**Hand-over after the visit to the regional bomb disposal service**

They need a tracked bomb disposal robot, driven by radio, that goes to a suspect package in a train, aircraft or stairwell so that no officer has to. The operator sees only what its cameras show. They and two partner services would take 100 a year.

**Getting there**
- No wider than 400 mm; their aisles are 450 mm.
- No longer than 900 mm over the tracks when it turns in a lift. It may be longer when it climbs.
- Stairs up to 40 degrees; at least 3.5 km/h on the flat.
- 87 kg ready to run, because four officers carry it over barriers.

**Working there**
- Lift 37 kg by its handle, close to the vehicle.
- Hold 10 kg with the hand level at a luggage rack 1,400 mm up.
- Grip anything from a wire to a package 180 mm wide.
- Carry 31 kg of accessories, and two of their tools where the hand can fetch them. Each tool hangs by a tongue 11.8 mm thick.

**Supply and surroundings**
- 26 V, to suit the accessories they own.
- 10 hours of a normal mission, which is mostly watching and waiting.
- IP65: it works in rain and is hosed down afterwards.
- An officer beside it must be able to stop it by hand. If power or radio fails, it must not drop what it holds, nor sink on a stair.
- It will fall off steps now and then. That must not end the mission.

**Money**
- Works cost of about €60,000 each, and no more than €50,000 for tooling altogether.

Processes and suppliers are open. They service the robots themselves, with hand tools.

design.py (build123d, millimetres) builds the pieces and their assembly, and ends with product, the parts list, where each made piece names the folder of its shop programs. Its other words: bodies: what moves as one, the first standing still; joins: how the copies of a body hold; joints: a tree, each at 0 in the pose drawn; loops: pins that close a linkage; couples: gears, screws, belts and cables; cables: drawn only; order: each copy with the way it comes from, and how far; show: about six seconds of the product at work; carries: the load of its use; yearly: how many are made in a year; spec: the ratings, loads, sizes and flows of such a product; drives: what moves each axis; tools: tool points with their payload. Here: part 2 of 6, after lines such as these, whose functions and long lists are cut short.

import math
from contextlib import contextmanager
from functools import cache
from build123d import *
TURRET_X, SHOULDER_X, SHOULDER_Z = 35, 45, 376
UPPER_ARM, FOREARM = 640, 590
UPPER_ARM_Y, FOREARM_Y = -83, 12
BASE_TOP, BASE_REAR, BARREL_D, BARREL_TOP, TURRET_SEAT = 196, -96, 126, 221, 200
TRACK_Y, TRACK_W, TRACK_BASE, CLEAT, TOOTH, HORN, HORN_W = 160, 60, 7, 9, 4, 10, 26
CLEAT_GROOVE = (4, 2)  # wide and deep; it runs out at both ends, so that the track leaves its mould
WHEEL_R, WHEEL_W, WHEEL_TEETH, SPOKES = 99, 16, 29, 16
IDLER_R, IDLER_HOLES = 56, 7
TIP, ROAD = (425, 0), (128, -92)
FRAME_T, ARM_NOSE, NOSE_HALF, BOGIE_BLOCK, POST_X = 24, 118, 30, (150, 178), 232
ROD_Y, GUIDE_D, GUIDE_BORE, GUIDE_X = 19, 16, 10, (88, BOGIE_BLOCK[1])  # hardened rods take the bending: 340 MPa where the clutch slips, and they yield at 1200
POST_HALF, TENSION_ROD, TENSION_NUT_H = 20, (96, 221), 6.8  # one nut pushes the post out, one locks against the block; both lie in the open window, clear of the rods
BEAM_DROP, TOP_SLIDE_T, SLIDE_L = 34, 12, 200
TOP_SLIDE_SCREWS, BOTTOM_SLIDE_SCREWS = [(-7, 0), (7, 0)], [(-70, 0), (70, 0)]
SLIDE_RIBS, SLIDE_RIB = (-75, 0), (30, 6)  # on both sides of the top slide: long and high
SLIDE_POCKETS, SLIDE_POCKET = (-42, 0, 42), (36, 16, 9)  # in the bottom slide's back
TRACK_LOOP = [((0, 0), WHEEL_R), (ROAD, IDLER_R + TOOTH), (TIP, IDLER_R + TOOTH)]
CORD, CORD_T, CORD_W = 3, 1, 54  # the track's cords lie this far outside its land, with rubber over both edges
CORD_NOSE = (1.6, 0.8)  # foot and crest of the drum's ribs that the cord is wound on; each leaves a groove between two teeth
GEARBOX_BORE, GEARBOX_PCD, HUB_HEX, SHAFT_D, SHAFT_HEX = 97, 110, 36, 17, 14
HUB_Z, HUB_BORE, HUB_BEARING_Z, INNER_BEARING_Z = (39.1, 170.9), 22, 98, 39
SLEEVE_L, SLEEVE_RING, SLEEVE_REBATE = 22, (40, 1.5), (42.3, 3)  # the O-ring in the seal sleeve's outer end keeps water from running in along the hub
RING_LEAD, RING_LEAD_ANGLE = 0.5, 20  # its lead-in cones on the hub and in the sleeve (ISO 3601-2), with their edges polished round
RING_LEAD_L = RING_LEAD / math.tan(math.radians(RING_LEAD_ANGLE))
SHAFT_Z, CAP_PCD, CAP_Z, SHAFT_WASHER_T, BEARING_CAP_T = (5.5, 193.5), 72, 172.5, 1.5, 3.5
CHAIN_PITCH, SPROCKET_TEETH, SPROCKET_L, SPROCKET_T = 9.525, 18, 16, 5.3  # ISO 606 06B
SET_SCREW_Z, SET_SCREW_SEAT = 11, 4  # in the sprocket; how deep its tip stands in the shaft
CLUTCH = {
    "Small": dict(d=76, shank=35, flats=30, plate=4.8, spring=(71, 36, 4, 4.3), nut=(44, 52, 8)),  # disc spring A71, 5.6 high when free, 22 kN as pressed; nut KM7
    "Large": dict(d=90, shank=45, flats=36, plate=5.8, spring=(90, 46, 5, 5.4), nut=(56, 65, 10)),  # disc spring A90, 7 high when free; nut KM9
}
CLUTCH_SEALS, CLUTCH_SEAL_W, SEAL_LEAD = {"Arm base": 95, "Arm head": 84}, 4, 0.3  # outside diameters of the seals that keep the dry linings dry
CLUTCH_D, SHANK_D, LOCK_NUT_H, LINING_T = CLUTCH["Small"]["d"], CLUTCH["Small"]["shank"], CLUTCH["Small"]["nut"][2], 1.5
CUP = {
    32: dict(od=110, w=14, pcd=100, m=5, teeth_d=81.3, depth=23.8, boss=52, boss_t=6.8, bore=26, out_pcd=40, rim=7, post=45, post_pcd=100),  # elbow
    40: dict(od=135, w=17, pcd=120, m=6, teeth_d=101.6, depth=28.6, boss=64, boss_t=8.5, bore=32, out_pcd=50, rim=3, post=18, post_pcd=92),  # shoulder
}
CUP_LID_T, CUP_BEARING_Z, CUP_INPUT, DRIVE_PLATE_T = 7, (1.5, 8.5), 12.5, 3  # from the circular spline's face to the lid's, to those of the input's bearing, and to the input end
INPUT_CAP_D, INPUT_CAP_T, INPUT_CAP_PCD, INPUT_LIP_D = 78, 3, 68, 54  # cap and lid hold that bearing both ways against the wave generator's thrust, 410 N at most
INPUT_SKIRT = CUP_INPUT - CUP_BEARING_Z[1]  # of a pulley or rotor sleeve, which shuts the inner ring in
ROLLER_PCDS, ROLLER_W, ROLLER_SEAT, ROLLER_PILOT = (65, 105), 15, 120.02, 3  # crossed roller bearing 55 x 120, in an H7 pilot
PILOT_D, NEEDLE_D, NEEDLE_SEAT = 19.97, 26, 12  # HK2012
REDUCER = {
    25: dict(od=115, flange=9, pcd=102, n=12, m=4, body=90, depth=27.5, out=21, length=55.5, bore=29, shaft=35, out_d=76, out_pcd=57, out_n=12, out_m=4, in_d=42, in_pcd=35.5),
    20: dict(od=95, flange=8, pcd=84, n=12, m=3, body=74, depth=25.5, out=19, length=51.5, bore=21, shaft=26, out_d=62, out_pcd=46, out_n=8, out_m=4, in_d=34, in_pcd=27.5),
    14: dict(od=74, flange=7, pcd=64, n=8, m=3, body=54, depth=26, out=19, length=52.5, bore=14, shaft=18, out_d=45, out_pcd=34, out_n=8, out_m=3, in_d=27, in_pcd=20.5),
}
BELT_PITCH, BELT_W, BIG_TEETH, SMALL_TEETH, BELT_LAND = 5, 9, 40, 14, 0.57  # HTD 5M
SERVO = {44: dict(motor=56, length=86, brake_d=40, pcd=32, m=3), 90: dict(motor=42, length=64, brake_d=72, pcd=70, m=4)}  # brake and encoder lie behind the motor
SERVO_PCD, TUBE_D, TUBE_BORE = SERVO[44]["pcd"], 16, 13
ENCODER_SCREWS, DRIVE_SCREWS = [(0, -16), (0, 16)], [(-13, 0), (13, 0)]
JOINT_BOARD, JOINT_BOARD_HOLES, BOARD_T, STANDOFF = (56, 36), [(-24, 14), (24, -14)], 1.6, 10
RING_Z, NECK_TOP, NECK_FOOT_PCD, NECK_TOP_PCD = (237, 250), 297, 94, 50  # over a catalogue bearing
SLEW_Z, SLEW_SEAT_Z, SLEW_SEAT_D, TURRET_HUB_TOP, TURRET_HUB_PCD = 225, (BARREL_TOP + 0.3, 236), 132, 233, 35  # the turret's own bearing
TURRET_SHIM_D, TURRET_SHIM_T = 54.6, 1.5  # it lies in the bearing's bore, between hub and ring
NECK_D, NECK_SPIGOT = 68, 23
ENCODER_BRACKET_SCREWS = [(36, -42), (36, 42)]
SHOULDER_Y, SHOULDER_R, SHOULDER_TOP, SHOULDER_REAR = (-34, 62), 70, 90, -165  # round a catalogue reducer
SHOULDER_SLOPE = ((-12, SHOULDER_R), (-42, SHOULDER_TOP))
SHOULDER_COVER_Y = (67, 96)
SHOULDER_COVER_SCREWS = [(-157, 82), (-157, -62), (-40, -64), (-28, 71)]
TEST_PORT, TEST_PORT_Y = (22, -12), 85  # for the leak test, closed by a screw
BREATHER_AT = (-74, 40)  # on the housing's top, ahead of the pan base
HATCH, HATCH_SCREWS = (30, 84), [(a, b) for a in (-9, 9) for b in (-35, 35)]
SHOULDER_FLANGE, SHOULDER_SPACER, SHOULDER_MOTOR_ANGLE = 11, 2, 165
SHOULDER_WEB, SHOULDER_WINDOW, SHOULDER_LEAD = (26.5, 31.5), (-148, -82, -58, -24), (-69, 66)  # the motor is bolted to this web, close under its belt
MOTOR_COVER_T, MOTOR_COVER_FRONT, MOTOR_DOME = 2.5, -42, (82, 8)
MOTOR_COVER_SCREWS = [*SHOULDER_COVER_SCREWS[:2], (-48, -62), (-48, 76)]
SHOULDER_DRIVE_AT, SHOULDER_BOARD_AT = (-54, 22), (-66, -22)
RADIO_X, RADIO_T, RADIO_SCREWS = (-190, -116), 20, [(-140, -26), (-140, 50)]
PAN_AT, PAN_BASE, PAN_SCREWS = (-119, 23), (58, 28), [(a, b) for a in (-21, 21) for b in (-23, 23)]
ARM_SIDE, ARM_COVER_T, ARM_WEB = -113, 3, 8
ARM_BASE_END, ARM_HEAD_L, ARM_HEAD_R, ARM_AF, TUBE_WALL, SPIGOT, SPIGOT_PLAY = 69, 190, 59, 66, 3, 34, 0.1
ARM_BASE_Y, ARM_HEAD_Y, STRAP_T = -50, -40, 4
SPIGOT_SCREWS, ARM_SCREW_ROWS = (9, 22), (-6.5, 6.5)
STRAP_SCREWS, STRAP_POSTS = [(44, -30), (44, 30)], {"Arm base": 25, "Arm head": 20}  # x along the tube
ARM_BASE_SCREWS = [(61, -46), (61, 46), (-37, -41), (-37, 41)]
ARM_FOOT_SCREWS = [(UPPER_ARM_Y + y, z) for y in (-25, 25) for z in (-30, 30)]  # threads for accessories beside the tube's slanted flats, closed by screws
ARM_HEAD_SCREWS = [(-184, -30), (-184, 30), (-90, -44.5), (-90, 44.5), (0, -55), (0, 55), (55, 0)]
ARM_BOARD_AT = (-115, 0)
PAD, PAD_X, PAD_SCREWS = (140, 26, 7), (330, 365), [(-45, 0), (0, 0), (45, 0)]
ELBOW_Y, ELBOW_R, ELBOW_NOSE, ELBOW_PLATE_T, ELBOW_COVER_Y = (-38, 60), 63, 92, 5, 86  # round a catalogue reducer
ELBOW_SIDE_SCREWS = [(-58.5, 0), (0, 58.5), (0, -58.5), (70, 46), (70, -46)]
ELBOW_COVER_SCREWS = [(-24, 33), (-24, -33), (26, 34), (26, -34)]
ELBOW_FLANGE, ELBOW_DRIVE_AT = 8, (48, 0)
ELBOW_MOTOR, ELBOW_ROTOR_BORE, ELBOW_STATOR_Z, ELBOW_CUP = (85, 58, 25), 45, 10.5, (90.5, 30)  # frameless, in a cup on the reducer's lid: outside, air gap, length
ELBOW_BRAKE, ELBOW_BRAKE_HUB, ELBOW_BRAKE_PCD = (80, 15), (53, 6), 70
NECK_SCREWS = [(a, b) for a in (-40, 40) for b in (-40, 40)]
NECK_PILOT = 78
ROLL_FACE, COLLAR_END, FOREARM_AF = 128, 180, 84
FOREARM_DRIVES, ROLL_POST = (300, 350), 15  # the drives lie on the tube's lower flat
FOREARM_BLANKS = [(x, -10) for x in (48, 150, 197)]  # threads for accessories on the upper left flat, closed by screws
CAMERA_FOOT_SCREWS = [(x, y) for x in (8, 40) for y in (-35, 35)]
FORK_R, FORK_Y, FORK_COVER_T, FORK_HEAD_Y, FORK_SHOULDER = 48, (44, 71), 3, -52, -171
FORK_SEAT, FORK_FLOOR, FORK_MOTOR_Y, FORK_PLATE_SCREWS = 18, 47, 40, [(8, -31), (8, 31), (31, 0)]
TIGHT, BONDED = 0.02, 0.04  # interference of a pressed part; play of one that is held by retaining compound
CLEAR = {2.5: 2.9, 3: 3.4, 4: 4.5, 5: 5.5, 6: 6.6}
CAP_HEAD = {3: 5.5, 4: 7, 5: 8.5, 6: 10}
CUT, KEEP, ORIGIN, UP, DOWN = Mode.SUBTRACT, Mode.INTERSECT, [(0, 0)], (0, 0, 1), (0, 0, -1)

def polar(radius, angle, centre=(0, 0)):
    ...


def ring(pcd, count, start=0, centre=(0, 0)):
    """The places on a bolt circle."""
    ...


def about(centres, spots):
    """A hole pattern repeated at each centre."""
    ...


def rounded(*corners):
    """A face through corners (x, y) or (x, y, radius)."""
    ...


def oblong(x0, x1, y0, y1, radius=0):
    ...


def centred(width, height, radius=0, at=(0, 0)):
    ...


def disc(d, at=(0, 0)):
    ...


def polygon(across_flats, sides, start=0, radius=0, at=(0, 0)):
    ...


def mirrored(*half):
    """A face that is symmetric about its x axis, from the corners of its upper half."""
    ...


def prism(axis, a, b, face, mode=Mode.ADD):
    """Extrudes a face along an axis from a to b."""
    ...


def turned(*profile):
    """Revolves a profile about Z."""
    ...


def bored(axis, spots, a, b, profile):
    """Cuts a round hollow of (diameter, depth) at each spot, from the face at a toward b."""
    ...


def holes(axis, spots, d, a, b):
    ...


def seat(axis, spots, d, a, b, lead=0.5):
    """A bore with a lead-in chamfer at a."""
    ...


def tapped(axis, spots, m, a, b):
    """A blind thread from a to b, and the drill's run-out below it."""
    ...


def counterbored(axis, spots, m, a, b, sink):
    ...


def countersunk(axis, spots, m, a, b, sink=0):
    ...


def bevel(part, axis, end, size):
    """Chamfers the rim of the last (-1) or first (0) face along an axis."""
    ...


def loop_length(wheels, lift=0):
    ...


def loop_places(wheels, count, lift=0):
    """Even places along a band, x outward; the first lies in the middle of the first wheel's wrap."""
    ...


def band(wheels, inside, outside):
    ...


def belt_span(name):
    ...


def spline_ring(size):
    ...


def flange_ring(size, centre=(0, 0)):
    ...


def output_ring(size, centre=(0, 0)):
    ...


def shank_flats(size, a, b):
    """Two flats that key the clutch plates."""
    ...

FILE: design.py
def clutch_plate(d, shank, flats, plate, lead=0, **_):
    with BuildPart() as part:
        turned((0, 0), (d, 0), (d, plate, lead), (0, plate))
        prism("Z", 0, plate, disc(shank + 0.4) & centred(d, flats + 0.3), CUT)
    return part.part


def make_small_clutch_plate():
    return clutch_plate(**CLUTCH["Small"])


def make_large_clutch_plate():
    return clutch_plate(**CLUTCH["Large"], lead=SEAL_LEAD)  # stainless, with a ground rim for the lip seal


def sleeve(outer, bore, length):
    with BuildPart() as part:
        turned((bore, 0, 0.3), (outer, 0, 0.3), (outer, length, 0.3), (bore, length, 0.3))
    return part.part


def make_seal_sleeve():
    d, deep = SLEEVE_REBATE
    with BuildPart() as part:
        add(sleeve(47, 40.05, SLEEVE_L))
        bored("Z", ORIGIN, SLEEVE_L, SLEEVE_L - deep, [(d + 2 * RING_LEAD, 0), (d, RING_LEAD_L), (d, deep)])
    return part.part


def make_wheel_spacer():
    return sleeve(47, 40.05, 4)


def make_sprocket_spacer():
    return sleeve(30, 17, SPROCKET_L)


def make_track_shaft():
    (z0, z1), d = SHAFT_Z, SHAFT_D - 0.03
    with BuildPart() as shaft:
        turned((0, z0), (d, z0, 1.5), (d, z1, 1.5), (0, z1))
        for a, b in ((z0, z0 + 2 * SPROCKET_L), (z1, CAP_Z)):
            prism("Z", a, b, disc(24) - polygon(SHAFT_HEX - 0.05, 6), CUT)
        tapped("Z", ORIGIN, 6, z1, z1 - 14)
        holes("Y", [(0, z0 + SET_SCREW_Z + k * SPROCKET_L) for k in (0, 1)], 5.1, d / 2, (SHAFT_HEX - 0.05) / 2 - SET_SCREW_SEAT)  # for the rear or the front sprocket's screw
    return shaft.part


# ======================================================================== flipper

WHEEL_Z = TRACK_W / 2 - WHEEL_W  # inner faces of wheels and idlers, from the track's middle
BEAM_L, BEAM_ANGLE = math.dist(TIP, ROAD), math.degrees(math.atan2(TIP[1] - ROAD[1], TIP[0] - ROAD[0]))
BEAM = Pos(*ROAD) * Rot(0, 0, BEAM_ANGLE)
TOP_RUN = Rot(0, 0, -math.degrees(math.asin((WHEEL_R - IDLER_R - TOOTH) / TIP[0])))
TOP_SLIDE = TOP_RUN * Pos(POST_X - 7, WHEEL_R - HORN - 0.3 - TOP_SLIDE_T) * Rot(-90, 0, 0)
BOTTOM_SLIDE = BEAM * Pos(BEAM_L / 2, -BEAM_DROP) * Rot(90, 0, 0)
BOTTOM_SLIDE_T = IDLER_R + TOOTH - HORN - 0.3 - BEAM_DROP
TRACK_TEETH = round(loop_length(TRACK_LOOP, CORD) / (math.tau * (WHEEL_R + CORD) / WHEEL_TEETH))


def on(place, x, y, radius=0):
    """A corner given in another frame."""
    p = (place * Pos(x, y)).position
    return p.X, p.Y, radius


def make_track_cord():
    with BuildPart() as cord:
        prism("Z", -CORD_W / 2, CORD_W / 2, band(TRACK_LOOP, CORD - CORD_T / 2, CORD + CORD_T / 2))
    return cord.part


def track_blank():
    places, top, (wide, deep), (foot, crest) = loop_places(TRACK_LOOP, 2 * TRACK_TEETH, CORD), TRACK_BASE + CLEAT, CLEAT_GROOVE, CORD_NOSE
    cleat, tooth = mirrored((TRACK_BASE - 1, 7.5), (top, 5.5, 1.5), (top, wide / 2 + 0.5), (top - deep, wide / 2 - 0.5)), mirrored((-TOOTH, 3), (1, 4.5))
    horn, nose = Solid.extrude(Pos(0, 0, -HORN_W / 2) * mirrored((-HORN, 2), (-TOOTH, 3)), (0, 0, HORN_W)), mirrored((-0.5, foot / 2), (CORD, crest / 2))
    section = band(TRACK_LOOP, 0, CORD - CORD_T / 2) - [at * nose for at in places[1::2]] + band(TRACK_LOOP, CORD - CORD_T / 2, TRACK_BASE)
    with BuildPart() as track:
        prism("Z", -TRACK_W / 2, TRACK_W / 2, section + [at * face for at in places[::2] for face in (cleat, tooth)])
        add([at * horn for at in places[::2]])  # they run between the wheels
    return track.part


def make_track():
    with BuildPart() as track:  # its drum has this outline, where a belt maker's is round; the set bends cost under 2 N of its 400 N pull
        add(track_blank())
        add(make_track_cord(), mode=CUT)
    return track.part


def make_spoked_wheel():
    hub, rim, spoke = 41, 89, 2
    edge = lambda radius, way: polar(radius, way * (180 / SPOKES - math.degrees(math.asin(spoke / radius))))
    with BuildPart() as wheel:
        turned((56, 0, 0.5), (2 * hub, 0), (2 * hub, WHEEL_W / 2), (2 * rim, WHEEL_W / 2), (2 * rim, 0), (2 * WHEEL_R, 0), (2 * WHEEL_R, WHEEL_W), (62 - TIGHT, WHEEL_W, 0.5), (62 - TIGHT, 2), (56, 2))  # its lip is on the horns' side
        with BuildSketch():
            with PolarLocations(0, SPOKES):
                add(rounded((*edge(hub + 1.5, -1), 3.5), (*edge(rim - 0.5, -1), 4), (rim - 0.5, 0, 40), (*edge(rim - 0.5, 1), 4), (*edge(hub + 1.5, 1), 3.5)))
            with PolarLocations(WHEEL_R, WHEEL_TEETH):
                add(mirrored((-TOOTH - 0.6, 5, 3.5), (2, 7)))
        extrude(amount=WHEEL_W, mode=CUT)
        tapped("Z", ring(CAP_PCD, 6), 5, WHEEL_W, WHEEL_W - 10)
    return wheel.part


def make_wheel_cap():
    face = TRACK_Y + TRACK_W / 2
    with BuildPart() as cap:
        turned((SHAFT_HEX, CAP_Z), (28, CAP_Z, 0.5), (28, face - 2), (61.93, face - 2, 0.5), (61.93, face), (86, face), (86, face + 5, 0.5), (58, face + 5), (36, face + 9.5),
               (20, face + 9.5), (20, SHAFT_Z[1] + 0.5), (SHAFT_HEX, SHAFT_Z[1] + 0.5))
        prism("Z", CAP_Z, face + 5, polygon(SHAFT_HEX, 6), CUT)
        countersunk("Z", ring(CAP_PCD, 6), 5, face + 5, face)
    return cap.part


def make_bearing_cap():
    top = WHEEL_W + BEARING_CAP_T
    with BuildPart() as cap:  # shuts the inner wheel's bearing in
        turned((56, WHEEL_W - 2), (61.93, WHEEL_W - 2, 0.5), (61.93, WHEEL_W), (86, WHEEL_W), (86, top, 0.5), (56, top, 0.5))
        countersunk("Z", ring(CAP_PCD, 6), 5, top, WHEEL_W)
    return cap.part


GUIDES = [(-ROD_Y, 0), (ROD_Y, 0)]


def guide_rod_profile(stock=0):
    d, length, lead = GUIDE_D + 2 * TIGHT + stock, GUIDE_X[1] - GUIDE_X[0], 0.4 + stock / 2
    return [(GUIDE_BORE, 0), (d, 0, lead), (d, length, lead), (GUIDE_BORE, length)]


def make_guide_rod():
    with BuildPart() as rod:
        turned(*guide_rod_profile())
    return rod.part


def make_flipper_arm():
    half = FRAME_T / 2
    with BuildPart() as arm:
        prism("Z", -half, half, mirrored((ARM_NOSE, NOSE_HALF, 3), (38, NOSE_HALF, 20), (14, 38, 20), (-38, 38, 38)))
        prism("Z", -half, half, polygon(HUB_HEX, 6), CUT)
        holes("Z", ORIGIN, 62, half, half - LOCK_NUT_H)
        prism("Z", -half, half, oblong(36, 82, -21, 21, 8), CUT)
        holes("X", GUIDES, GUIDE_D, ARM_NOSE, GUIDE_X[0])
        tapped("X", ORIGIN, 8, ARM_NOSE, TENSION_ROD[0] - 2)
    return arm.part


def make_bogie():
    half, (x0, x1), flat = FRAME_T / 2, BOGIE_BLOCK, WHEEL_R - HORN - 0.3 - TOP_SLIDE_T
    with BuildPart() as bogie:
        prism("Z", -half, half, rounded(
            on(BEAM, -20, 20, 19), on(BEAM, -20, -20, 19), on(BEAM, 40, -20, 9), on(BEAM, 54, -BEAM_DROP, 4), on(BEAM, BEAM_L - 54, -BEAM_DROP, 4), on(BEAM, BEAM_L - 40, -20, 9),
            on(BEAM, BEAM_L + 20, -20, 19), on(BEAM, BEAM_L + 20, 20, 19), on(BEAM, BEAM_L - 22, 20, 9), on(BEAM, BEAM_L - 52, -14, 9), on(BEAM, 180, -14, 12),
            (POST_X + POST_HALF, -8, 12), (POST_X + POST_HALF, 14, 12), (POST_X + 6, 22, 5.5), (POST_X + 6, 37, 5.5), on(TOP_RUN, POST_X + 7, flat - 13, 2), on(TOP_RUN, POST_X + 7, flat, 2),
            on(TOP_RUN, POST_X - 21, flat, 2), on(TOP_RUN, POST_X - 21, flat - 13, 2), (POST_X - 8, 38, 5.5), (POST_X - 8, 22, 5.5), (POST_X - POST_HALF, 14, 12),
            (POST_X - POST_HALF, -31, 5.5), (x1, -31, 5.5), (x1, NOSE_HALF, 2), (x0, NOSE_HALF, 2), (x0, -64, 6)))
        holes("Z", [(POST_X, 0)], 17, half, -half)
        for side in (-1, 1):
            prism("Z", side * half, side * 2, rounded(on(BEAM, 34, -12, 5.5), on(BEAM, 58, -22, 5.5), on(BEAM, 172, -22, 5.5), (POST_X + 14, -16, 5.5), (POST_X - 13, -16, 5.5),
                                                      (POST_X - 13, -40, 5.5), (x0 + 14, -40, 5.5)), CUT)
            prism("Z", side * half, side * 6, oblong(POST_X - POST_HALF, POST_X + POST_HALF, 22, 37), CUT)
            seat("Z", [TIP, ROAD], 28 - TIGHT, side * half, side * 4)
        holes("Z", [TIP, ROAD], 24, 4, -4)
        holes("X", GUIDES, GUIDE_D + 0.1, x0, x1 + 6)
        holes("X", ORIGIN, 8.4, x0, POST_X)
        tapped(Plane(TOP_SLIDE), TOP_SLIDE_SCREWS, 4, 0, -10)
        tapped(Plane(BOTTOM_SLIDE), BOTTOM_SLIDE_SCREWS, 4, 0, -8)
    return bogie.part


def slide_rail(thickness, spots, plan):
    with BuildPart() as rail:
        prism("Z", 0, thickness, plan)
        prism("Y", -TRACK_W / 2, TRACK_W / 2, rounded((-SLIDE_L / 2, 0), (SLIDE_L / 2, 0), (SLIDE_L / 2, thickness, 6), (-SLIDE_L / 2, thickness, 6)), KEEP)
        counterbored("Z", spots, 4, thickness, 0, thickness - 5)
    return rail.part


def make_top_slide():
    half, (long, high) = FRAME_T / 2, SLIDE_RIB
    ribs = [(x + along, half + out, 6) for x in SLIDE_RIBS for along, out in ((-long / 2, 0), (high - long / 2, high), (long / 2 - high, high), (long / 2, 0))]
    return slide_rail(TOP_SLIDE_T, TOP_SLIDE_SCREWS, mirrored((-SLIDE_L / 2, half), *ribs, (SLIDE_L / 2, half)))


def make_bottom_slide():
    long, wide, deep = SLIDE_POCKET
    with BuildPart() as slide:
        add(slide_rail(BOTTOM_SLIDE_T, BOTTOM_SLIDE_SCREWS, centred(SLIDE_L, FRAME_T)))
        for x in SLIDE_POCKETS:
            prism("Z", 0, deep, centred(long, wide, 5.5, (x, 0)), CUT)
    return slide.part


def make_idler():
    with BuildPart() as idler:
        turned((12, -2, 0.3), (16.5, -2), (16.5, 0), (22, 0), (22, WHEEL_W - 4), (2 * IDLER_R - 7, WHEEL_W - 4), (2 * IDLER_R - 7, 0), (2 * IDLER_R, 0, 0.5), (2 * IDLER_R, WHEEL_W, 0.5),
               (0, WHEEL_W), (0, 9), (12, 9))
        holes("Z", ring(72, IDLER_HOLES, 90), 23, WHEEL_W, 0)
        countersunk("Z", ORIGIN, 6, WHEEL_W, 9)
    return idler.part


def make_idler_axle():
    end = WHEEL_Z + 8.7
    with BuildPart() as axle:
        turned((0, -end), (11.98, -end, 0.5), (11.98, -4), (15, -4), (15, 4), (11.98, 4), (11.98, end, 0.5), (0, end))
        for side in (-1, 1):
            tapped("Z", ORIGIN, 6, side * end, side * (end - 12))
    return axle.part


# ======================================================================== turret and shoulder

SEAT_SCREWS, FLANGE_SCREWS = [[p for k, p in enumerate(flange_ring(25)) if (k % 3 == 1) == hidden] for hidden in (False, True)]


def make_slew_seat():
    (z0, z1), unit = SLEW_SEAT_Z, REDUCER[25]
    foot, bore = TURRET_SEAT + unit["flange"], unit["body"] + 0.03
    with BuildPart() as part:  # leads the arm's tilting moment, 810 N m at most, past the reducer into the base; its bearing takes 860 turning and 1250 standing
        turned((bore, foot, 0.5), (unit["od"], foot, 0.5), (unit["od"], z0), (SLEW_SEAT_D, z0, 0.5), (SLEW_SEAT_D, z1, 1.5), (ROLLER_SEAT, z1, 0.5), (ROLLER_SEAT, SLEW_Z), (bore, SLEW_Z))
        counterbored("Z", SEAT_SCREWS, 4, SLEW_Z, foot, 8)
        holes("Z", FLANGE_SCREWS, 9, foot, foot + 3)
        tapped("Z", ring(ROLLER_PCDS[1], 4), 5, SLEW_Z, SLEW_Z - 8)
        holes("Z", ring(ROLLER_PCDS[1], 4, 45), 5, SLEW_Z, foot + 3)  # tapped through into the pockets
    return part.part


def make_turret_hub():
    face, pilot, top = TURRET_SEAT + REDUCER[25]["out"], REDUCER[25]["out_d"] + 0.05, TURRET_HUB_TOP - TURRET_SHIM_T
    with BuildPart() as hub:  # passes the reducer's torque to the turret ring
        turned((17, face), (pilot, face), (pilot, face - 0.8), (82, face - 0.8), (82, SLEW_Z - 0.5, 0.5), (46, SLEW_Z - 0.5), (46, top, 0.5), (17, top, 0.5))
        countersunk("Z", output_ring(25), 4, SLEW_Z - 0.5, face)
        holes("Z", ring(TURRET_HUB_PCD, 8), 6, top, face)
    return hub.part


def make_turret_shim():
    with BuildPart() as shim:  # ground at assembly to the measured gap, within 0.02, so that the turret's bearing and the reducer's don't load each other
        prism("Z", 0, TURRET_SHIM_T, disc(TURRET_SHIM_D) - disc(17))
        holes("Z", ring(TURRET_HUB_PCD, 8), CLEAR[6], TURRET_SHIM_T, 0)
    return shim.part


def make_turret_ring():
    (z0, z1), face = RING_Z, SLEW_Z + ROLLER_W
    with BuildPart() as part:
        turned((TUBE_D + 0.05, TURRET_HUB_TOP, 0.5), (54.98, TURRET_HUB_TOP, 0.5), (54.98, face), (82, face), (82, face + 0.7), (121, face + 0.7), (121, z0), (125, z0, 0.5), (125, z0 + 6), (110, z1),
               (76, z1, 0.5), (76, z1 - 2), (TUBE_D + 0.05, z1 - 2))
        counterbored("Z", ring(ROLLER_PCDS[0], 8, 22.5), 5, z1 - 2, face, 5.4)
        counterbored("Z", ring(TURRET_HUB_PCD, 8), 6, z1 - 2, TURRET_HUB_TOP, 6.4)
        holes("Z", ring(NECK_FOOT_PCD, 6), 6, z1, face + 0.7)
    return part.part


NECK_SPOKES = [Plane((0, 0, NECK_TOP - NECK_SPIGOT / 2), UP, (*way, 0)) for way in ring(2, 8)]


def make_turret_neck():
    foot = RING_Z[1]
    with BuildPart() as neck:
        turned((68, foot - 1.8), (75.95, foot - 1.8, 0.5), (75.95, foot), (108, foot), (108, foot + 7), (NECK_D, foot + 28), (NECK_D, NECK_TOP), (60, NECK_TOP, 0.5), (60, foot + 22), (68, foot + 14))
        bored("Z", ring(NECK_FOOT_PCD, 6), foot + 27, foot, [(12, 0), (12, 20), (CLEAR[6], 20), (CLEAR[6], 27)])
        for spoke in NECK_SPOKES:
            countersunk(spoke, ORIGIN, 6, NECK_D / 2, 28)
    return neck.part


def make_shoulder_spigot():
    with BuildPart() as spigot:
        turned((34, NECK_TOP - NECK_SPIGOT), (59.96, NECK_TOP - NECK_SPIGOT, 0.5), (59.96, NECK_TOP), (39.95, NECK_TOP), (39.95, NECK_TOP + 1.8, 0.5), (34, NECK_TOP + 1.8))
        holes("Z", ring(NECK_TOP_PCD, 8, 22.5), CLEAR[5], NECK_TOP, NECK_TOP - NECK_SPIGOT)
        for spoke in NECK_SPOKES:
            holes(spoke, ORIGIN, 6, 30, 16)
    return spigot.part


def make_encoder_bracket():
    (x, y), _ = ENCODER_BRACKET_SCREWS[::-1]
    with BuildPart() as bracket:
        prism("Z", -2, 0, mirrored((22, 12, 3), (x + 5, y - 6, 3), (x + 5, y + 5, 3), (x - 8, y + 5, 3), (-4, 22, 8), (-20, 22, 8)))
        holes("Z", ORIGIN, TUBE_D + 2, 0, -2)
        holes("Z", ENCODER_SCREWS + ENCODER_BRACKET_SCREWS, CLEAR[3], 0, -2)
    return bracket.part


NECK_SEAT, TURRET_OFFSET = NECK_TOP - SHOULDER_Z, (TURRET_X - SHOULDER_X, 0)
SHOULDER_SEAT = SHOULDER_Y[0] + SHOULDER_FLANGE + CUP[40]["depth"]  # of the circular spline
SHOULDER_MOTOR_AT = polar(belt_span("Shoulder belt"), SHOULDER_MOTOR_ANGLE)
CABLE_WAY = Plane((-6, -6, NECK_SEAT), (1, 0, 1), (-4, -1, 4))  # from the neck, past the reducer, to the rear
HATCH_MIDDLE, HATCH_RUN = (Vector(SHOULDER_SLOPE[0]) + Vector(SHOULDER_SLOPE[1])) / 2, Vector(SHOULDER_SLOPE[0]) - Vector(SHOULDER_SLOPE[1])
HATCH_PLANE = Plane((HATCH_MIDDLE.X, sum(SHOULDER_Y) / 2, HATCH_MIDDLE.Y), (HATCH_RUN.X, 0, HATCH_RUN.Y), (-HATCH_RUN.Y, 0, HATCH_RUN.X))


def roller_pilot(face, outside):
    """A lip that centres the crossed roller bearing on the circular spline's bore."""
    prism("Y", face, face - ROLLER_PILOT, disc(outside))
    seat("Y", ORIGIN, ROLLER_SEAT, face - ROLLER_PILOT, face)


def shoulder_outline():
    r = SHOULDER_R
    return rounded((r, r, r), (*SHOULDER_SLOPE[0], 9), (*SHOULDER_SLOPE[1], 4), (SHOULDER_REAR, SHOULDER_TOP, 8), (SHOULDER_REAR, -r, 8), (29, -r, 8), (r, -30, r))


def make_shoulder_housing():
    (y0, y1), cup, top, rear, low = SHOULDER_Y, CUP[40], SHOULDER_TOP - 4, SHOULDER_REAR + 4, 4 - SHOULDER_R
    wall, (under, over), motor = y0 + SHOULDER_FLANGE - 1, SHOULDER_WEB, SERVO[90]
    room = rounded((-54, top, 10.5), (-145, top, 10.5), (rear, top - 16, 10.5), (rear, low + 16, 10.5), (-145, low, 10.5), (-54, low, 10.1), (-54, -51, 10.1), (-70.5, -34.5), (-70.5, 18, 60), (-54, 48, 10.5))
    with BuildPart() as housing:
        prism("Y", y0, y1, shoulder_outline())
        prism("Z", NECK_SEAT, -SHOULDER_R, disc(NECK_D - 1, TURRET_OFFSET))
        roller_pilot(y0, 128)
        prism("Y", y1, over, room, CUT)
        prism("Y", y0, under, room, CUT)
        prism("Y", y1, over, oblong(-80, -30, -56, 58), CUT)  # opens the bore to the belt
        prism("Y", over, under, oblong(*SHOULDER_WINDOW, 10.5), CUT)
        holes("Y", [SHOULDER_MOTOR_AT], 28, over, under)
        holes("Y", ring(motor["pcd"], 4, 45 + SHOULDER_MOTOR_ANGLE, SHOULDER_MOTOR_AT), motor["m"] + 1.2, over, under)  # play to tension the belt
        holes("Y", [SHOULDER_LEAD], 9, over, under)  # motor lead
        prism("Y", over, under, oblong(PAN_AT[0] - 13, PAN_AT[0] + 13, top - 11, top, 5.4), CUT)  # pan camera's lead
        seat("Y", ORIGIN, cup["od"], y1, SHOULDER_SEAT)
        holes("Y", ORIGIN, 104, SHOULDER_SEAT, wall + 3)
        holes("Y", ORIGIN, 98, wall + 3, wall)
        holes("Y", ORIGIN, 90, wall, y0)  # clears the inner ring
        tapped("Y", spline_ring(40), cup["m"], SHOULDER_SEAT, SHOULDER_SEAT - 12)
        tapped("Y", ring(ROLLER_PCDS[1], 8), 5, y0, y0 + 8)
        tapped("Y", SHOULDER_COVER_SCREWS, 3, y1, y1 - 7)
        tapped("Y", MOTOR_COVER_SCREWS, 3, y0, y0 + 7)
        seat("Z", [TURRET_OFFSET], 40, NECK_SEAT, NECK_SEAT + 2)
        holes("Z", [TURRET_OFFSET], 34, NECK_SEAT + 2, NECK_SEAT + 8)
        tapped("Z", ring(NECK_TOP_PCD, 8, 22.5, TURRET_OFFSET), 5, NECK_SEAT, NECK_SEAT + 8.2)
        holes(CABLE_WAY, ORIGIN, 13, 0, 100)
        holes("Z", about([PAN_AT], PAN_SCREWS), 3, SHOULDER_TOP, top - 1)
        holes("Z", [PAN_AT], 14, SHOULDER_TOP, top)
        holes("Z", [BREATHER_AT], 8, SHOULDER_TOP, top - 1)
        prism(HATCH_PLANE, 0, -6, centred(12, 56, 5.5), CUT)  # room for an accessory's socket
        tapped(HATCH_PLANE, HATCH_SCREWS, 3, 0, -6)
    return housing.part

def make_shoulder_motor_cover():
    y0, (d, high) = SHOULDER_Y[0], MOTOR_DOME
    with BuildPart() as cover:
        prism("Y", y0, y0 - MOTOR_COVER_T, (shoulder_outline() & oblong(SHOULDER_REAR - 1, MOTOR_COVER_FRONT, -SHOULDER_TOP, SHOULDER_TOP + 1)) - disc(130))
        prism("Y", y0, y0 - high, disc(d, SHOULDER_MOTOR_AT))
        bevel(cover, Axis.Y, 0, 1.5)
        holes("Y", [SHOULDER_MOTOR_AT], d - 2 * MOTOR_COVER_T, y0, y0 - high + MOTOR_COVER_T)
        holes("Y", MOTOR_COVER_SCREWS, CLEAR[3], y0 - MOTOR_COVER_T, y0)
    return cover.part


def make_shoulder_hatch():
    with BuildPart() as hatch:
        prism("Z", 0, 3, centred(*HATCH, 4))
        holes("Z", HATCH_SCREWS, CLEAR[3], 3, 0)
    return hatch.part


def make_shoulder_cover():
    y0, (y1, y2) = SHOULDER_Y[1], SHOULDER_COVER_Y
    with BuildPart() as cover:
        prism("Y", y0, y1, shoulder_outline())
        prism("Y", y1, y2, rounded((52, 50, 48), (-28, 50, 6), (-48, 82, 5), (-112, 82, 6), (-112, -54, 6), (52, -54, 48)))
        prism("Z", -60, 60, rounded((54, y2 - 17), (54, y2), (-18, y2)), CUT)  # facet toward the front
        prism("Y", y0, y2 - 20, rounded((48, 46, 44), (-60, 46), (-60, -50), (48, -50, 44)), CUT)
        prism("Y", y0, y2 - 10, rounded((10, 44, 9), (-30, 44), (-30, -48), (10, -48, 9)), CUT)  # room for the cables to turn into their tube
        prism("Y", y0, y2 - 3, rounded((-20, 46, 5.5), (-31, 46), (-51, 78, 5.5), (-109, 78, 5.5), (-109, -50, 5.5), (-20, -50, 5.5)), CUT)
        holes("Y", SHOULDER_COVER_SCREWS, CLEAR[3], y1, y0)
        holes("Y", RADIO_SCREWS, 4, y1, y0)
        holes("Y", [TEST_PORT], 8.5, y2, TEST_PORT_Y)
        holes("Y", [TEST_PORT], 4, TEST_PORT_Y, y2 - 20)
        holes("Y", [(RADIO_SCREWS[0][0], 16)], 10, y1, y0)  # radio lead
    return cover.part


def make_arm_rest():
    ribs = [polar(SHOULDER_R + rise, a) + (c,) for rise, a, c in ((-5, 22, 0), (5, 22, 1.5), (5, 34, 1.5), (1.5, 36, 1), (1.5, 44, 1), (5, 46, 1.5), (5, 60, 1.5), (-5, 60, 0))]
    with BuildPart() as rest:  # the forearm lies on it when the arm is folded upright; packed low, the arm stands on its brakes
        prism("Y", -30, 24, rounded(*ribs) - disc(2 * SHOULDER_R))
    return rest.part


def turned_by(angle, spots):
    return [tuple(Vector(spot).rotate(Axis.Z, angle))[:2] for spot in spots]


def lid_posts(size):
    """Where the drive plate stands on a reducer's lid; x is toward the motor or its lead."""
    return ring(CUP[size]["post_pcd"], 3, 60)


def make_shoulder_drive_plate():
    with BuildPart() as plate:  # carries encoder, drive and joint board
        prism("Y", 0, DRIVE_PLATE_T, rounded((55, -19, 6), (52, -2, 6), (-8, 53, 6), (-74, 34, 6), (-97, -4, 6), (-97, -16, 6), (-46, -43, 6), (-26, -42, 6)))
        holes("Y", ORIGIN, TUBE_D + 2, 0, DRIVE_PLATE_T)
        holes("Y", turned_by(SHOULDER_MOTOR_ANGLE, lid_posts(40)), CLEAR[4], 0, DRIVE_PLATE_T)
        holes("Y", ENCODER_SCREWS + about([SHOULDER_DRIVE_AT], DRIVE_SCREWS) + about([SHOULDER_BOARD_AT], JOINT_BOARD_HOLES), CLEAR[3], 0, DRIVE_PLATE_T)
    return plate.part


def make_elbow_drive_plate():
    with BuildPart() as plate:  # brake and encoder hang under it
        prism("Z", 0, DRIVE_PLATE_T, rounded(*[(*p, 4.6) for p in ring(CUP[32]["post_pcd"] + 18.4, 3, 60)]))
        holes("Z", ORIGIN, TUBE_D + 2, 0, DRIVE_PLATE_T)
        holes("Z", [(-20, 0)], 7, 0, DRIVE_PLATE_T)  # encoder lead
        holes("Z", lid_posts(32), CLEAR[4], 0, DRIVE_PLATE_T)
        holes("Z", ENCODER_SCREWS + ring(ELBOW_BRAKE_PCD, 3, 60), CLEAR[3], 0, DRIVE_PLATE_T)
    return plate.part


def make_wrist_motor_plate():
    with BuildPart() as plate:
        prism("Y", 0, 3, mirrored((37, 8, 4), (14, 36, 4), (2, 36, 4), (-2, 20, 4), (-19, 17, 6)))
        holes("Y", ORIGIN, 23, 0, 3)
        holes("Y", ring(SERVO_PCD, 4, 45), 4.2, 0, 3)  # play to tension the belt
        holes("Y", FORK_PLATE_SCREWS, CLEAR[3], 0, 3)
    return plate.part


def pulley_grooves(teeth, a, b):
    with BuildSketch() as grooves:
        with PolarLocations(teeth * BELT_PITCH / math.tau - BELT_LAND, teeth):
            add(mirrored((-2.2, 1.65, 1.55), (1, 1.9)))
    extrude(Pos(0, 0, a) * grooves.sketch, amount=b - a, mode=CUT)


def pulley(size):
    unit, tip = REDUCER[size], BIG_TEETH * BELT_PITCH / math.pi - 2 * BELT_LAND
    with BuildPart() as wheel:
        turned((unit["in_d"] + 0.03, -INPUT_SKIRT, 0.3), (unit["in_d"] + 6, -INPUT_SKIRT), (unit["in_d"] + 6, -2), (tip, -2), (tip, 10), (48, 10), (48, 4), (20, 4), (20, 0), (unit["in_d"] + 0.03, 0))
        pulley_grooves(BIG_TEETH, -2, 10)
        holes("Z", ring(unit["in_pcd"], 6), CLEAR[3], 4, 0)
    return wheel.part


def make_reducer_pulley():
    return pulley(25)


def make_wrist_pulley():
    return pulley(20)


SHOULDER_CLUTCH_Z = ROLLER_W + SHOULDER_SPACER  # on the hub, from the housing's face
SHOULDER_SHANK_END, ELBOW_SHANK_END = 56, 37
CLUTCH_FACE = {"Arm base": SHOULDER_Y[0] - SHOULDER_CLUTCH_Z - CLUTCH["Large"]["plate"], "Arm head": ELBOW_Y[0] - ROLLER_W - ELBOW_FLANGE}


def make_shoulder_hub():
    cup, shank, back, bore = CUP[40], CLUTCH["Large"]["shank"], -SHOULDER_FLANGE, NEEDLE_D - 2 * TIGHT
    with BuildPart() as hub:  # goes through the crossed roller bearing from within; z from that bearing's inner face
        turned((bore, back - 4, 0.5), (cup["bore"] - 0.02, back - 4, 0.5), (cup["bore"] - 0.02, back), (78, back, 0.5), (78, 0), (54.98, 0), (54.98, SHOULDER_CLUTCH_Z - 0.5, 0.5), (shank, SHOULDER_CLUTCH_Z - 0.5),
               (shank, SHOULDER_SHANK_END, 1), (28, SHOULDER_SHANK_END, 0.5), (28, back + NEEDLE_SEAT), (24, back + NEEDLE_SEAT), (24, back - 4 + NEEDLE_SEAT), (bore, back - 4 + NEEDLE_SEAT))
        shank_flats("Large", SHOULDER_CLUTCH_Z - 0.5, SHOULDER_SHANK_END)
        counterbored("Z", ring(ROLLER_PCDS[0], 8, 22.5), 5, back, 0, 5.4)
        tapped("Z", ring(cup["out_pcd"], 8), cup["m"], back, back + 8.8)
    return hub.part


def make_clutch_spacer():
    with BuildPart() as spacer:
        prism("Z", 0, SHOULDER_SPACER, disc(78) - disc(55.3))
    return spacer.part


def make_elbow_hub():
    cup, back, bore = CUP[32], -ROLLER_W - 0.2, NEEDLE_D - 2 * TIGHT
    with BuildPart() as hub:  # z from the crossed roller bearing's outer face
        turned((bore, back, 0.5), (54.98, back, 0.5), (54.98, 0), (CLUTCH_D, 0, 0.5), (CLUTCH_D, ELBOW_FLANGE), (SHANK_D, ELBOW_FLANGE), (SHANK_D, ELBOW_SHANK_END, 1), (HUB_BORE, ELBOW_SHANK_END, 0.5),
               (HUB_BORE, back - 4 + NEEDLE_SEAT), (bore, back - 4 + NEEDLE_SEAT))
        shank_flats("Small", ELBOW_FLANGE + LINING_T + ARM_WEB + 0.5, ELBOW_SHANK_END)
        counterbored("Z", ring(ROLLER_PCDS[0], 8, 22.5), 5, ELBOW_FLANGE, 0, 5.4)
        tapped("Z", ring(cup["out_pcd"], 8), cup["m"], back, back + 9)
    return hub.part


def input_shaft_seats(size):
    """(diameter, from, to) for the pulley, the lid's bearing, the wave generator and the needles; z from the pulley's face."""
    head, generator = 0.5 - CUP_INPUT, -CUP_INPUT - CUP[size]["w"]
    return [(41.95, 0, -INPUT_SKIRT), (45 + TIGHT / 2, -INPUT_SKIRT, head + 1), (23 + 2 * TIGHT, head, generator - 2), (PILOT_D, generator - 2, generator - CUP[size]["depth"] - 7)]


def input_shaft_profile(size, stock=0):
    (pulley_d, _, step_z), (bearing_d, _, collar), (plug_d, head, shoulder), (race_d, _, end) = [(d + stock, a, b) for d, a, b in input_shaft_seats(size)]
    return [(17, 0), (pulley_d, 0, 0.5), (pulley_d, step_z), (bearing_d, step_z, 0.4), (bearing_d, collar), (48, collar), (48, head), (plug_d, head), (plug_d, shoulder, 0.5),
            (race_d, shoulder), (race_d, end, 0.5), (17, end)]


def input_shaft(size):
    with BuildPart() as shaft:
        turned(*input_shaft_profile(size))
        holes("Z", ring(REDUCER[25]["in_pcd"], 6), 3, 0, 0.5 - CUP_INPUT)
    return shaft.part


def make_shoulder_input_shaft():
    return input_shaft(40)


def make_elbow_input_shaft():
    return input_shaft(32)


INPUT_CAP_SCREWS = ring(INPUT_CAP_PCD, 4, 45)


def reducer_lid(size, motor_angle, *top):
    cup, bore, seat_z = CUP[size], 58 - TIGHT, CUP_BEARING_Z[0]
    with BuildPart() as lid:  # keeps the grease in, and carries the input's bearing and the drive plate; z from the circular spline's face
        turned((INPUT_LIP_D, 0.5), (cup["teeth_d"] + 2, 0.5), (cup["teeth_d"] + 2, 0), (cup["od"] - 0.1, 0, 0.5), (cup["od"] - 0.1, cup["rim"]), *top,
               (bore, CUP_LID_T, 0.5), (bore, seat_z), (INPUT_LIP_D, seat_z))
        holes("Z", spline_ring(size), CLEAR[cup["m"]], cup["rim"], 0)
        holes("Z", turned_by(-motor_angle, lid_posts(size)), 4, CUP_LID_T, 0)
        holes("Z", INPUT_CAP_SCREWS, 3, CUP_LID_T, 0)
    return lid.part


def make_shoulder_reducer_lid():
    cup = CUP[40]
    boss = cup["pcd"] - CAP_HEAD[cup["m"]] - 1
    return reducer_lid(40, SHOULDER_MOTOR_ANGLE, (boss, cup["rim"]), (boss, CUP_LID_T, 0.5))


def make_elbow_reducer_lid():
    (d, high), bore = ELBOW_CUP, ELBOW_MOTOR[0] + BONDED
    return reducer_lid(32, 0, (d, CUP_LID_T), (d, high, 0.5), (bore, high, 0.5), (bore, ELBOW_STATOR_Z), (INPUT_CAP_D + 2, ELBOW_STATOR_Z), (INPUT_CAP_D + 2, CUP_LID_T))


def make_input_bearing_cap():
    top, ring_top = CUP_LID_T + INPUT_CAP_T, CUP_BEARING_Z[1]
    with BuildPart() as cap:  # centred on the bearing's outer ring
        turned((58.05, CUP_LID_T, 0.3), (INPUT_CAP_D, CUP_LID_T), (INPUT_CAP_D, top), (INPUT_LIP_D, top), (INPUT_LIP_D, ring_top), (58.05, ring_top))
        countersunk("Z", INPUT_CAP_SCREWS, 3, top, CUP_LID_T)
    return cap.part


ELBOW_PLATE_Z = CUP_LID_T + CUP[32]["post"]


def make_elbow_rotor_sleeve():
    unit, d, shoulder, end = REDUCER[25], ELBOW_ROTOR_BORE - 0.03, 2.5, ELBOW_PLATE_Z - ELBOW_BRAKE[1] + ELBOW_BRAKE_HUB[1] - CUP_INPUT
    with BuildPart() as part:  # carries the rotor and the brake's hub; z from the input shaft's end
        turned((unit["in_d"] + 0.03, -INPUT_SKIRT, 0.3), (unit["in_d"] + 6, -INPUT_SKIRT), (unit["in_d"] + 6, shoulder), (d, shoulder), (d, end, 0.5), (41.5, end), (41.5, 4), (20, 4), (20, 0), (unit["in_d"] + 0.03, 0))
        holes("Z", ring(unit["in_pcd"], 6), CLEAR[3], 4, 0)
    return part.part


def cable_tube(length):
    with BuildPart() as tube:  # its bore's edges are broken, so that the cables don't chafe
        turned((TUBE_BORE, 0, 0.5), (TUBE_D, 0, 0.4), (TUBE_D, length, 0.4), (TUBE_BORE, length, 0.5))
    return tube.part


def make_shoulder_cable_tube():
    return cable_tube(155)


def make_elbow_cable_tube():
    return cable_tube(148)


def make_cable_tube():
    return cable_tube(100)


def make_forearm_cable_tube():
    return cable_tube(117)


def make_short_cable_tube():
    return cable_tube(66)


def make_tube_strap():
    x, z = STRAP_SCREWS[1]
    with BuildPart() as strap:
        prism("Y", 0, -STRAP_T, mirrored((16, 0), (20, 9, 3), (x + 7, z - 3, 3), (x + 1, z + 7, 3), (0, 13, 12), (-13, 6, 6)))
        holes("Y", ORIGIN, TUBE_D + 0.05, 0, -STRAP_T)
        holes("Y", STRAP_SCREWS, CLEAR[3], 0, -STRAP_T)
    return strap.part


# ======================================================================== upper arm

WEB_Y = {name: (face - LINING_T, face - LINING_T - ARM_WEB) for name, face in CLUTCH_FACE.items()}
ARM_TUBE_X = (ARM_BASE_END, UPPER_ARM - ARM_HEAD_L)


def octagon(across_flats, y=0):
    return polygon(across_flats, 8, 22.5, at=(y, 0))


def arm_joint_end(part, web, shank, face, way):
    """The clutch seat, and the spigot that enters the tube from x = face."""
    inner = ARM_AF - 2 * TUBE_WALL
    prism("X", face, face + way * SPIGOT, octagon(inner - SPIGOT_PLAY, UPPER_ARM_Y))
    bevel(part, Axis.X, -(way > 0), 1)
    holes("X", [(UPPER_ARM_Y, 0)], 44, face + way * SPIGOT, face - way * 12)
    seat("Y", ORIGIN, shank + 0.05, *web)
    holes("Y", [(way * x, z) for x, z in STRAP_SCREWS], 3, *web)
    for side in (-1, 1):
        holes("Z", [(face + way * x, UPPER_ARM_Y + y) for x in SPIGOT_SCREWS for y in ARM_SCREW_ROWS], 5, side * inner / 2, side * 19)


def arm_base_outline():
    return mirrored((ARM_BASE_END, 54, 3), (-36, 54, 3), (-50, 40, 3))


def make_arm_base():
    web = WEB_Y["Arm base"]
    with BuildPart() as base:
        prism("Y", ARM_BASE_Y, ARM_SIDE, arm_base_outline())
        seat("Y", ORIGIN, CLUTCH_SEALS["Arm base"] - TIGHT, ARM_BASE_Y, web[0])
        prism("Y", ARM_SIDE, web[1], mirrored((62, 32, 6.5), (48, 50, 6.5), (-20, 50, 6.5), (-46.5, 22, 6.5)), CUT)
        tapped("Y", ARM_BASE_SCREWS, 3, ARM_SIDE, ARM_SIDE + 7)
        holes("X", ARM_FOOT_SCREWS, 4, ARM_BASE_END, ARM_BASE_END - 8)
        arm_joint_end(base, web, CLUTCH["Large"]["shank"], ARM_BASE_END, 1)
    return base.part


def arm_head_outline():
    return mirrored((ARM_HEAD_R, ARM_HEAD_R, ARM_HEAD_R), (-12, ARM_HEAD_R, 100), (-ARM_HEAD_L, 35, 2))


def make_arm_head():
    web = WEB_Y["Arm head"]
    with BuildPart() as head:
        prism("Y", ARM_HEAD_Y, ARM_SIDE, arm_head_outline())
        holes("Y", ORIGIN, 2 * ELBOW_R + 1, ARM_HEAD_Y, ELBOW_Y[0] - ROLLER_W - 1)  # round the crossed roller bearing
        seat("Y", ORIGIN, CLUTCH_SEALS["Arm head"] - TIGHT, ELBOW_Y[0] - ROLLER_W - 1, web[0])
        prism("Y", ARM_SIDE, web[1], mirrored((51, 51, 51), (-12, 51, 60), (-ARM_HEAD_L + 6, 27, 9)), CUT)
        prism("Y", ARM_SIDE, ARM_HEAD_Y - 3, mirrored((-67, 43, 9), (-ARM_HEAD_L + 6, 27, 9)), CUT)
        tapped("Y", ARM_HEAD_SCREWS, 3, ARM_SIDE, ARM_SIDE + 7)
        arm_joint_end(head, web, SHANK_D, -ARM_HEAD_L, -1)
    return head.part


def flat_cover(outline, y0, y1, screws):
    with BuildPart() as cover:
        prism("Y", y0, y1, outline)
        bevel(cover, Axis.Y, -1 if y1 > y0 else 0, 1)
        countersunk("Y", screws, 3, y1, y0)
    return cover.part


def make_arm_base_cover():
    return flat_cover(arm_base_outline(), ARM_SIDE, ARM_SIDE - ARM_COVER_T, ARM_BASE_SCREWS)


def make_arm_head_cover():
    return flat_cover(arm_head_outline(), ARM_SIDE, ARM_SIDE - ARM_COVER_T, ARM_HEAD_SCREWS + about([ARM_BOARD_AT], JOINT_BOARD_HOLES))


def tube_screws(x0, x1, rows):
    return [(x, y) for step in SPIGOT_SCREWS for x in (x0 + step, x1 - step) for y in rows]


def make_upper_arm_tube():
    outer, inner = ARM_AF / 2, ARM_AF / 2 - TUBE_WALL
    with BuildPart() as tube:
        prism("X", *ARM_TUBE_X, octagon(ARM_AF) - octagon(2 * inner))
        for side in (-1, 1):
            holes("Z", tube_screws(*ARM_TUBE_X, ARM_SCREW_ROWS), CLEAR[5], side * outer, side * inner)
        holes("Z", about([(PAD_X[0], 0)], PAD_SCREWS), 3, -outer, -inner)
        holes("Y", about([(PAD_X[1], 0)], PAD_SCREWS), 3, outer, inner)
    return tube.part


def make_arm_pad():
    with BuildPart() as pad:
        prism("Z", 0, PAD[2], centred(*PAD[:2], 6))
        bevel(pad, Axis.Z, -1, 2)
        countersunk("Z", PAD_SCREWS, 3, PAD[2], 0)
    return pad.part


# ======================================================================== elbow and forearm

ELBOW_SEAT = ELBOW_Y[0] + 0.2 + CUP[32]["depth"]  # of the circular spline
ROLL_SEAT = ROLL_FACE + REDUCER[20]["out"]
FOREARM_TUBE_X = (COLLAR_END, FOREARM + FORK_SHOULDER)


def elbow_outline():
    return mirrored((ELBOW_NOSE, 48, 3), (52, ELBOW_R, 30), (-ELBOW_R, ELBOW_R, ELBOW_R))


def make_elbow_housing():
    (y0, y1), cup = ELBOW_Y, CUP[32]
    with BuildPart() as housing:
        prism("Y", y0, y1, elbow_outline())
        roller_pilot(y0, 2 * ELBOW_R - 0.6)
        prism("Y", y1, ELBOW_SEAT + cup["w"], mirrored((64, 24), (53, 53), (10, 53)), CUT)
        prism("Y", y1, y0 + 3, mirrored((ELBOW_NOSE - 6, 33, 9), (70, 33, 3), (60, 53, 8.2), (34, 53, 8.2), (59.5, 22, 30)), CUT)
        seat("Y", ORIGIN, cup["od"], y1, ELBOW_SEAT)
        holes("Y", ORIGIN, 84, ELBOW_SEAT, y0)
        holes("Y", ORIGIN, 90, y0, y0 + 1)  # clears the inner ring
        tapped("Y", spline_ring(32), cup["m"], ELBOW_SEAT, ELBOW_SEAT - 11)
        tapped("Y", ring(ROLLER_PCDS[1], 8), 5, y0, y0 + 8)
        tapped("Y", ELBOW_SIDE_SCREWS, 3, y1, y1 - 7)
        seat("X", [(FOREARM_Y, 0)], NECK_PILOT, ELBOW_NOSE, ELBOW_NOSE - 8)
        tapped("X", about([(FOREARM_Y, 0)], NECK_SCREWS), 6, ELBOW_NOSE, ELBOW_NOSE - 13)
        tapped("Z", about([(0, FOREARM_Y)], CAMERA_FOOT_SCREWS), 3, ELBOW_R, ELBOW_R - 5)
        holes("Z", [(0, FOREARM_Y)], 8, ELBOW_R, 52)  # camera lead
    return housing.part


def elbow_cover_room():
    return mirrored((82, 31, 31), (37, 31, 5.5), (31, 26, 5.5), (-20, 26, 5.5), (-42, 14, 5.5))


def make_elbow_side_plate():
    y0, y1 = ELBOW_Y[1], ELBOW_Y[1] + ELBOW_PLATE_T
    with BuildPart() as plate:
        add(flat_cover(mirrored((ELBOW_NOSE - 2, 44, 3), (54, ELBOW_R, 30), (-ELBOW_R, ELBOW_R, ELBOW_R)), y0, y1, ELBOW_SIDE_SCREWS))
        prism("Y", y0, y1, elbow_cover_room(), CUT)
        holes("Y", ELBOW_COVER_SCREWS, 3, y1, y0)
    return plate.part


def make_elbow_cover():
    y0 = ELBOW_Y[1] + ELBOW_PLATE_T
    with BuildPart() as cover:
        prism("Y", y0, ELBOW_COVER_Y, mirrored((85, 19, 3), (55, 40, 3), (-28, 40, 3), (-46, 20, 3)))
        bevel(cover, Axis.Y, -1, 1.5)
        prism("Y", y0, ELBOW_COVER_Y - 3, elbow_cover_room(), CUT)
        counterbored("Y", ELBOW_COVER_SCREWS, 3, ELBOW_COVER_Y, y0, 5)
        countersunk("Y", about([ELBOW_DRIVE_AT], DRIVE_SCREWS), 3, ELBOW_COVER_Y, ELBOW_COVER_Y - 3)
    return cover.part


def forearm_neck_blank():
    face, pilot = ROLL_FACE - ELBOW_NOSE, REDUCER[20]["out_d"] + 0.05
    return [(NECK_PILOT - 3, -2), (NECK_PILOT - 0.05, -2, 0.4), (NECK_PILOT - 0.05, 0), (126, 0), (126, 7), (95, 22), (95, face + 10, 0.5), (90.6, face + 10), (90.6, face + 0.6), (pilot, face + 0.6),
            (pilot, face), (TUBE_D + 0.05, face), (TUBE_D + 0.05, face - 8), (NECK_PILOT - 3, face - 8, 3)]


def make_forearm_neck():
    face = ROLL_FACE - ELBOW_NOSE
    with BuildPart() as neck:  # z along the forearm, from the elbow housing's nose
        turned(*forearm_neck_blank())
        prism("Z", -2, face + 10, centred(96, 96, 6), KEEP)
        counterbored("Z", NECK_SCREWS, 6, 22, 0, 17)
        holes("Z", output_ring(20), CLEAR[4], face, face - 8)
    return neck.part


COLLAR_L, ROLL_STATOR_Z, ROLL_BRAKE_PCD = 61, 36, 69
COLLAR_ANGLES = (45, 135, 225, 315)  # screws on the slanted flats, which carry the load when the forearm is rolled
COLLAR_FLATS = [Plane((COLLAR_END, 0, 0), (1, 0, 0), (0, *polar(1, angle))) for angle in COLLAR_ANGLES]
COLLAR_SCREWS = [(x, 0) for x in SPIGOT_SCREWS]
COLLAR_PAIR = [(COLLAR_END + SPIGOT_SCREWS[1], y) for y in (-9, 9)]  # side by side on the upper and the lower flat
FORK_SCREWS = [(FORK_SHOULDER - x, 0) for x in SPIGOT_SCREWS]


COLLAR_SHOULDER, FOREARM_SPIGOT = COLLAR_END - ROLL_SEAT, FOREARM_AF - 2 * TUBE_WALL - SPIGOT_PLAY


def forearm_collar_blank():
    body, corners = REDUCER[20]["body"], FOREARM_AF - 1
    return [(body, 0, 0.5), (95, 0, 0.5), (95, 12, 1), (91, 12), (91, COLLAR_SHOULDER, 0.5), (corners, COLLAR_SHOULDER), (corners, COLLAR_L, 2), (60 + BONDED, COLLAR_L, 0.5), (60 + BONDED, ROLL_STATOR_Z),
            (54, ROLL_STATOR_Z), (54, 27), (body, 27)]


def make_forearm_collar():
    flat = lambda angle: Plane((0, 0, COLLAR_SHOULDER), UP, (*polar(1, angle), 0))
    with BuildPart() as collar:  # z along the forearm, from the reducer's seat
        turned(*forearm_collar_blank())
        prism("Z", COLLAR_SHOULDER, COLLAR_L, disc(100) - octagon(FOREARM_SPIGOT), CUT)
        tapped("Z", flange_ring(20), 3, 0, 8)
        tapped("Z", ring(ROLL_BRAKE_PCD, 3, 90), 3, COLLAR_L, COLLAR_L - 6)
        prism("Z", COLLAR_L, COLLAR_L - 12, oblong(-2.6, 2.6, -36, -26, 2.55), CUT)  # motor leads
        for angles, spots in ((COLLAR_ANGLES, COLLAR_SCREWS), ((0, 180), [(x - COLLAR_END, y) for x, y in COLLAR_PAIR])):
            for angle in angles:
                tapped(flat(angle), spots, 4, FOREARM_SPIGOT / 2, FOREARM_SPIGOT / 2 - 6.2)
    return collar.part


def make_roll_encoder_plate():
    with BuildPart() as plate:
        prism("Z", 0, 2, rounded(*[(*p, 4) for p in ring(ROLL_BRAKE_PCD + 15, 3, 90)]))
        holes("Z", ORIGIN, TUBE_D + 2, 2, 0)
        holes("Z", ENCODER_SCREWS + ring(ROLL_BRAKE_PCD, 3, 90), CLEAR[3], 2, 0)
    return plate.part


def rotor_sleeve(size, d, length):
    unit = REDUCER[size]
    with BuildPart() as part:  # z away from the reducer's input end
        turned((unit["in_d"] + 0.03, -2), (unit["in_d"] + 4, -2), (unit["in_d"] + 4, 2), (d - 0.03, 2), (d - 0.03, length, 0.5), (unit["bore"], length), (unit["bore"], 0), (unit["in_d"] + 0.03, 0))
        holes("Z", ring(unit["in_pcd"], 3), CLEAR[3], length, 0)
    return part.part


def make_forearm_rotor_sleeve():
    return rotor_sleeve(20, 33, 41)


def make_wrist_rotor_sleeve():
    return rotor_sleeve(14, 26, 26)


def make_forearm_tube():
    outer, inner = FOREARM_AF / 2, FOREARM_AF / 2 - TUBE_WALL
    with BuildPart() as tube:
        prism("X", *FOREARM_TUBE_X, octagon(FOREARM_AF) - octagon(2 * inner))
        for side in (-1, 1):
            holes("Z", COLLAR_PAIR + about([(FOREARM, 0)], FORK_SCREWS), CLEAR[4], side * outer, side * inner)
        for flat in COLLAR_FLATS:
            holes(flat, COLLAR_SCREWS, CLEAR[4], outer, inner)
        holes(COLLAR_FLATS[0], FOREARM_BLANKS, 3, outer, inner)
        countersunk("Z", about([(x, 0) for x in FOREARM_DRIVES], DRIVE_SCREWS), 3, -outer, -inner)
    return tube.part


# ======================================================================== wrist and gripper

FORK_HEAD = (-belt_span("Wrist belt"), 0)
FORK_COVER_SCREWS = [(FORK_HEAD[0] * f, z) for f in (0.1, 0.5, 0.9) for z in (-44, 44)] + [(44, 0), (FORK_HEAD[0] - 44, 0)]
FORK_END_SCREWS = ring(88, 3, 0, FORK_HEAD)


def fork_outline(radius):
    return oblong(FORK_HEAD[0] - radius, radius, -radius, radius, radius)


def make_wrist_fork():
    (y0, y1), unit, inner, end = FORK_Y, REDUCER[20], FOREARM_SPIGOT, FORK_SHOULDER - SPIGOT
    head, left = FORK_HEAD[0], FORK_HEAD_Y + FORK_COVER_T
    with BuildPart() as fork:
        prism("Y", y0, y1, fork_outline(FORK_R))
        prism("Y", left, y0, disc(2 * FORK_R, FORK_HEAD))
        prism("Y", FORK_SEAT, y0, disc(2 * FORK_R))
        prism("X", FORK_SHOULDER, end, centred(FOREARM_AF + 0.4, 120), CUT)
        prism("X", FORK_SHOULDER, end, octagon(inner) & centred(60, 100))
        bevel(fork, Axis.X, 0, 1)
        prism("X", end, FORK_SHOULDER + 12, centred(48, inner - 14, 12), CUT)
        prism("Y", y1, FORK_FLOOR, fork_outline(FORK_R - 8), CUT)
        prism("Y", y1, FORK_MOTOR_Y, mirrored((head + 40, 12, 9), (head + 18, 39.5, 9), (head - 12, 39.5, 9), (head - 24, 26, 9)), CUT)
        prism("Y", left, FORK_MOTOR_Y - 6, mirrored((head + 40, 39, 39), (head - 24, 39, 22)), CUT)
        holes("Y", [FORK_HEAD], 47, FORK_MOTOR_Y, -24)
        holes("Y", [(head - 9, 30)], 14, FORK_MOTOR_Y, FORK_MOTOR_Y - 6)  # cables to the forearm
        holes("Y", about([FORK_HEAD], FORK_PLATE_SCREWS), 3, FORK_MOTOR_Y, FORK_MOTOR_Y - 6)
        seat("Y", ORIGIN, unit["body"], FORK_SEAT, FORK_FLOOR)
        tapped("Y", flange_ring(20), 3, FORK_SEAT, FORK_SEAT + 8)
        tapped("Y", FORK_COVER_SCREWS, 3, y1, y1 - 7)
        tapped("Y", FORK_END_SCREWS, 3, left, left + 4.5)
        for side in (-1, 1):
            holes("Z", FORK_SCREWS, 4, side * inner / 2, side * (inner / 2 - 7))
    return fork.part


def make_fork_cover():
    return flat_cover(fork_outline(FORK_R), FORK_Y[1], FORK_Y[1] + FORK_COVER_T, FORK_COVER_SCREWS)
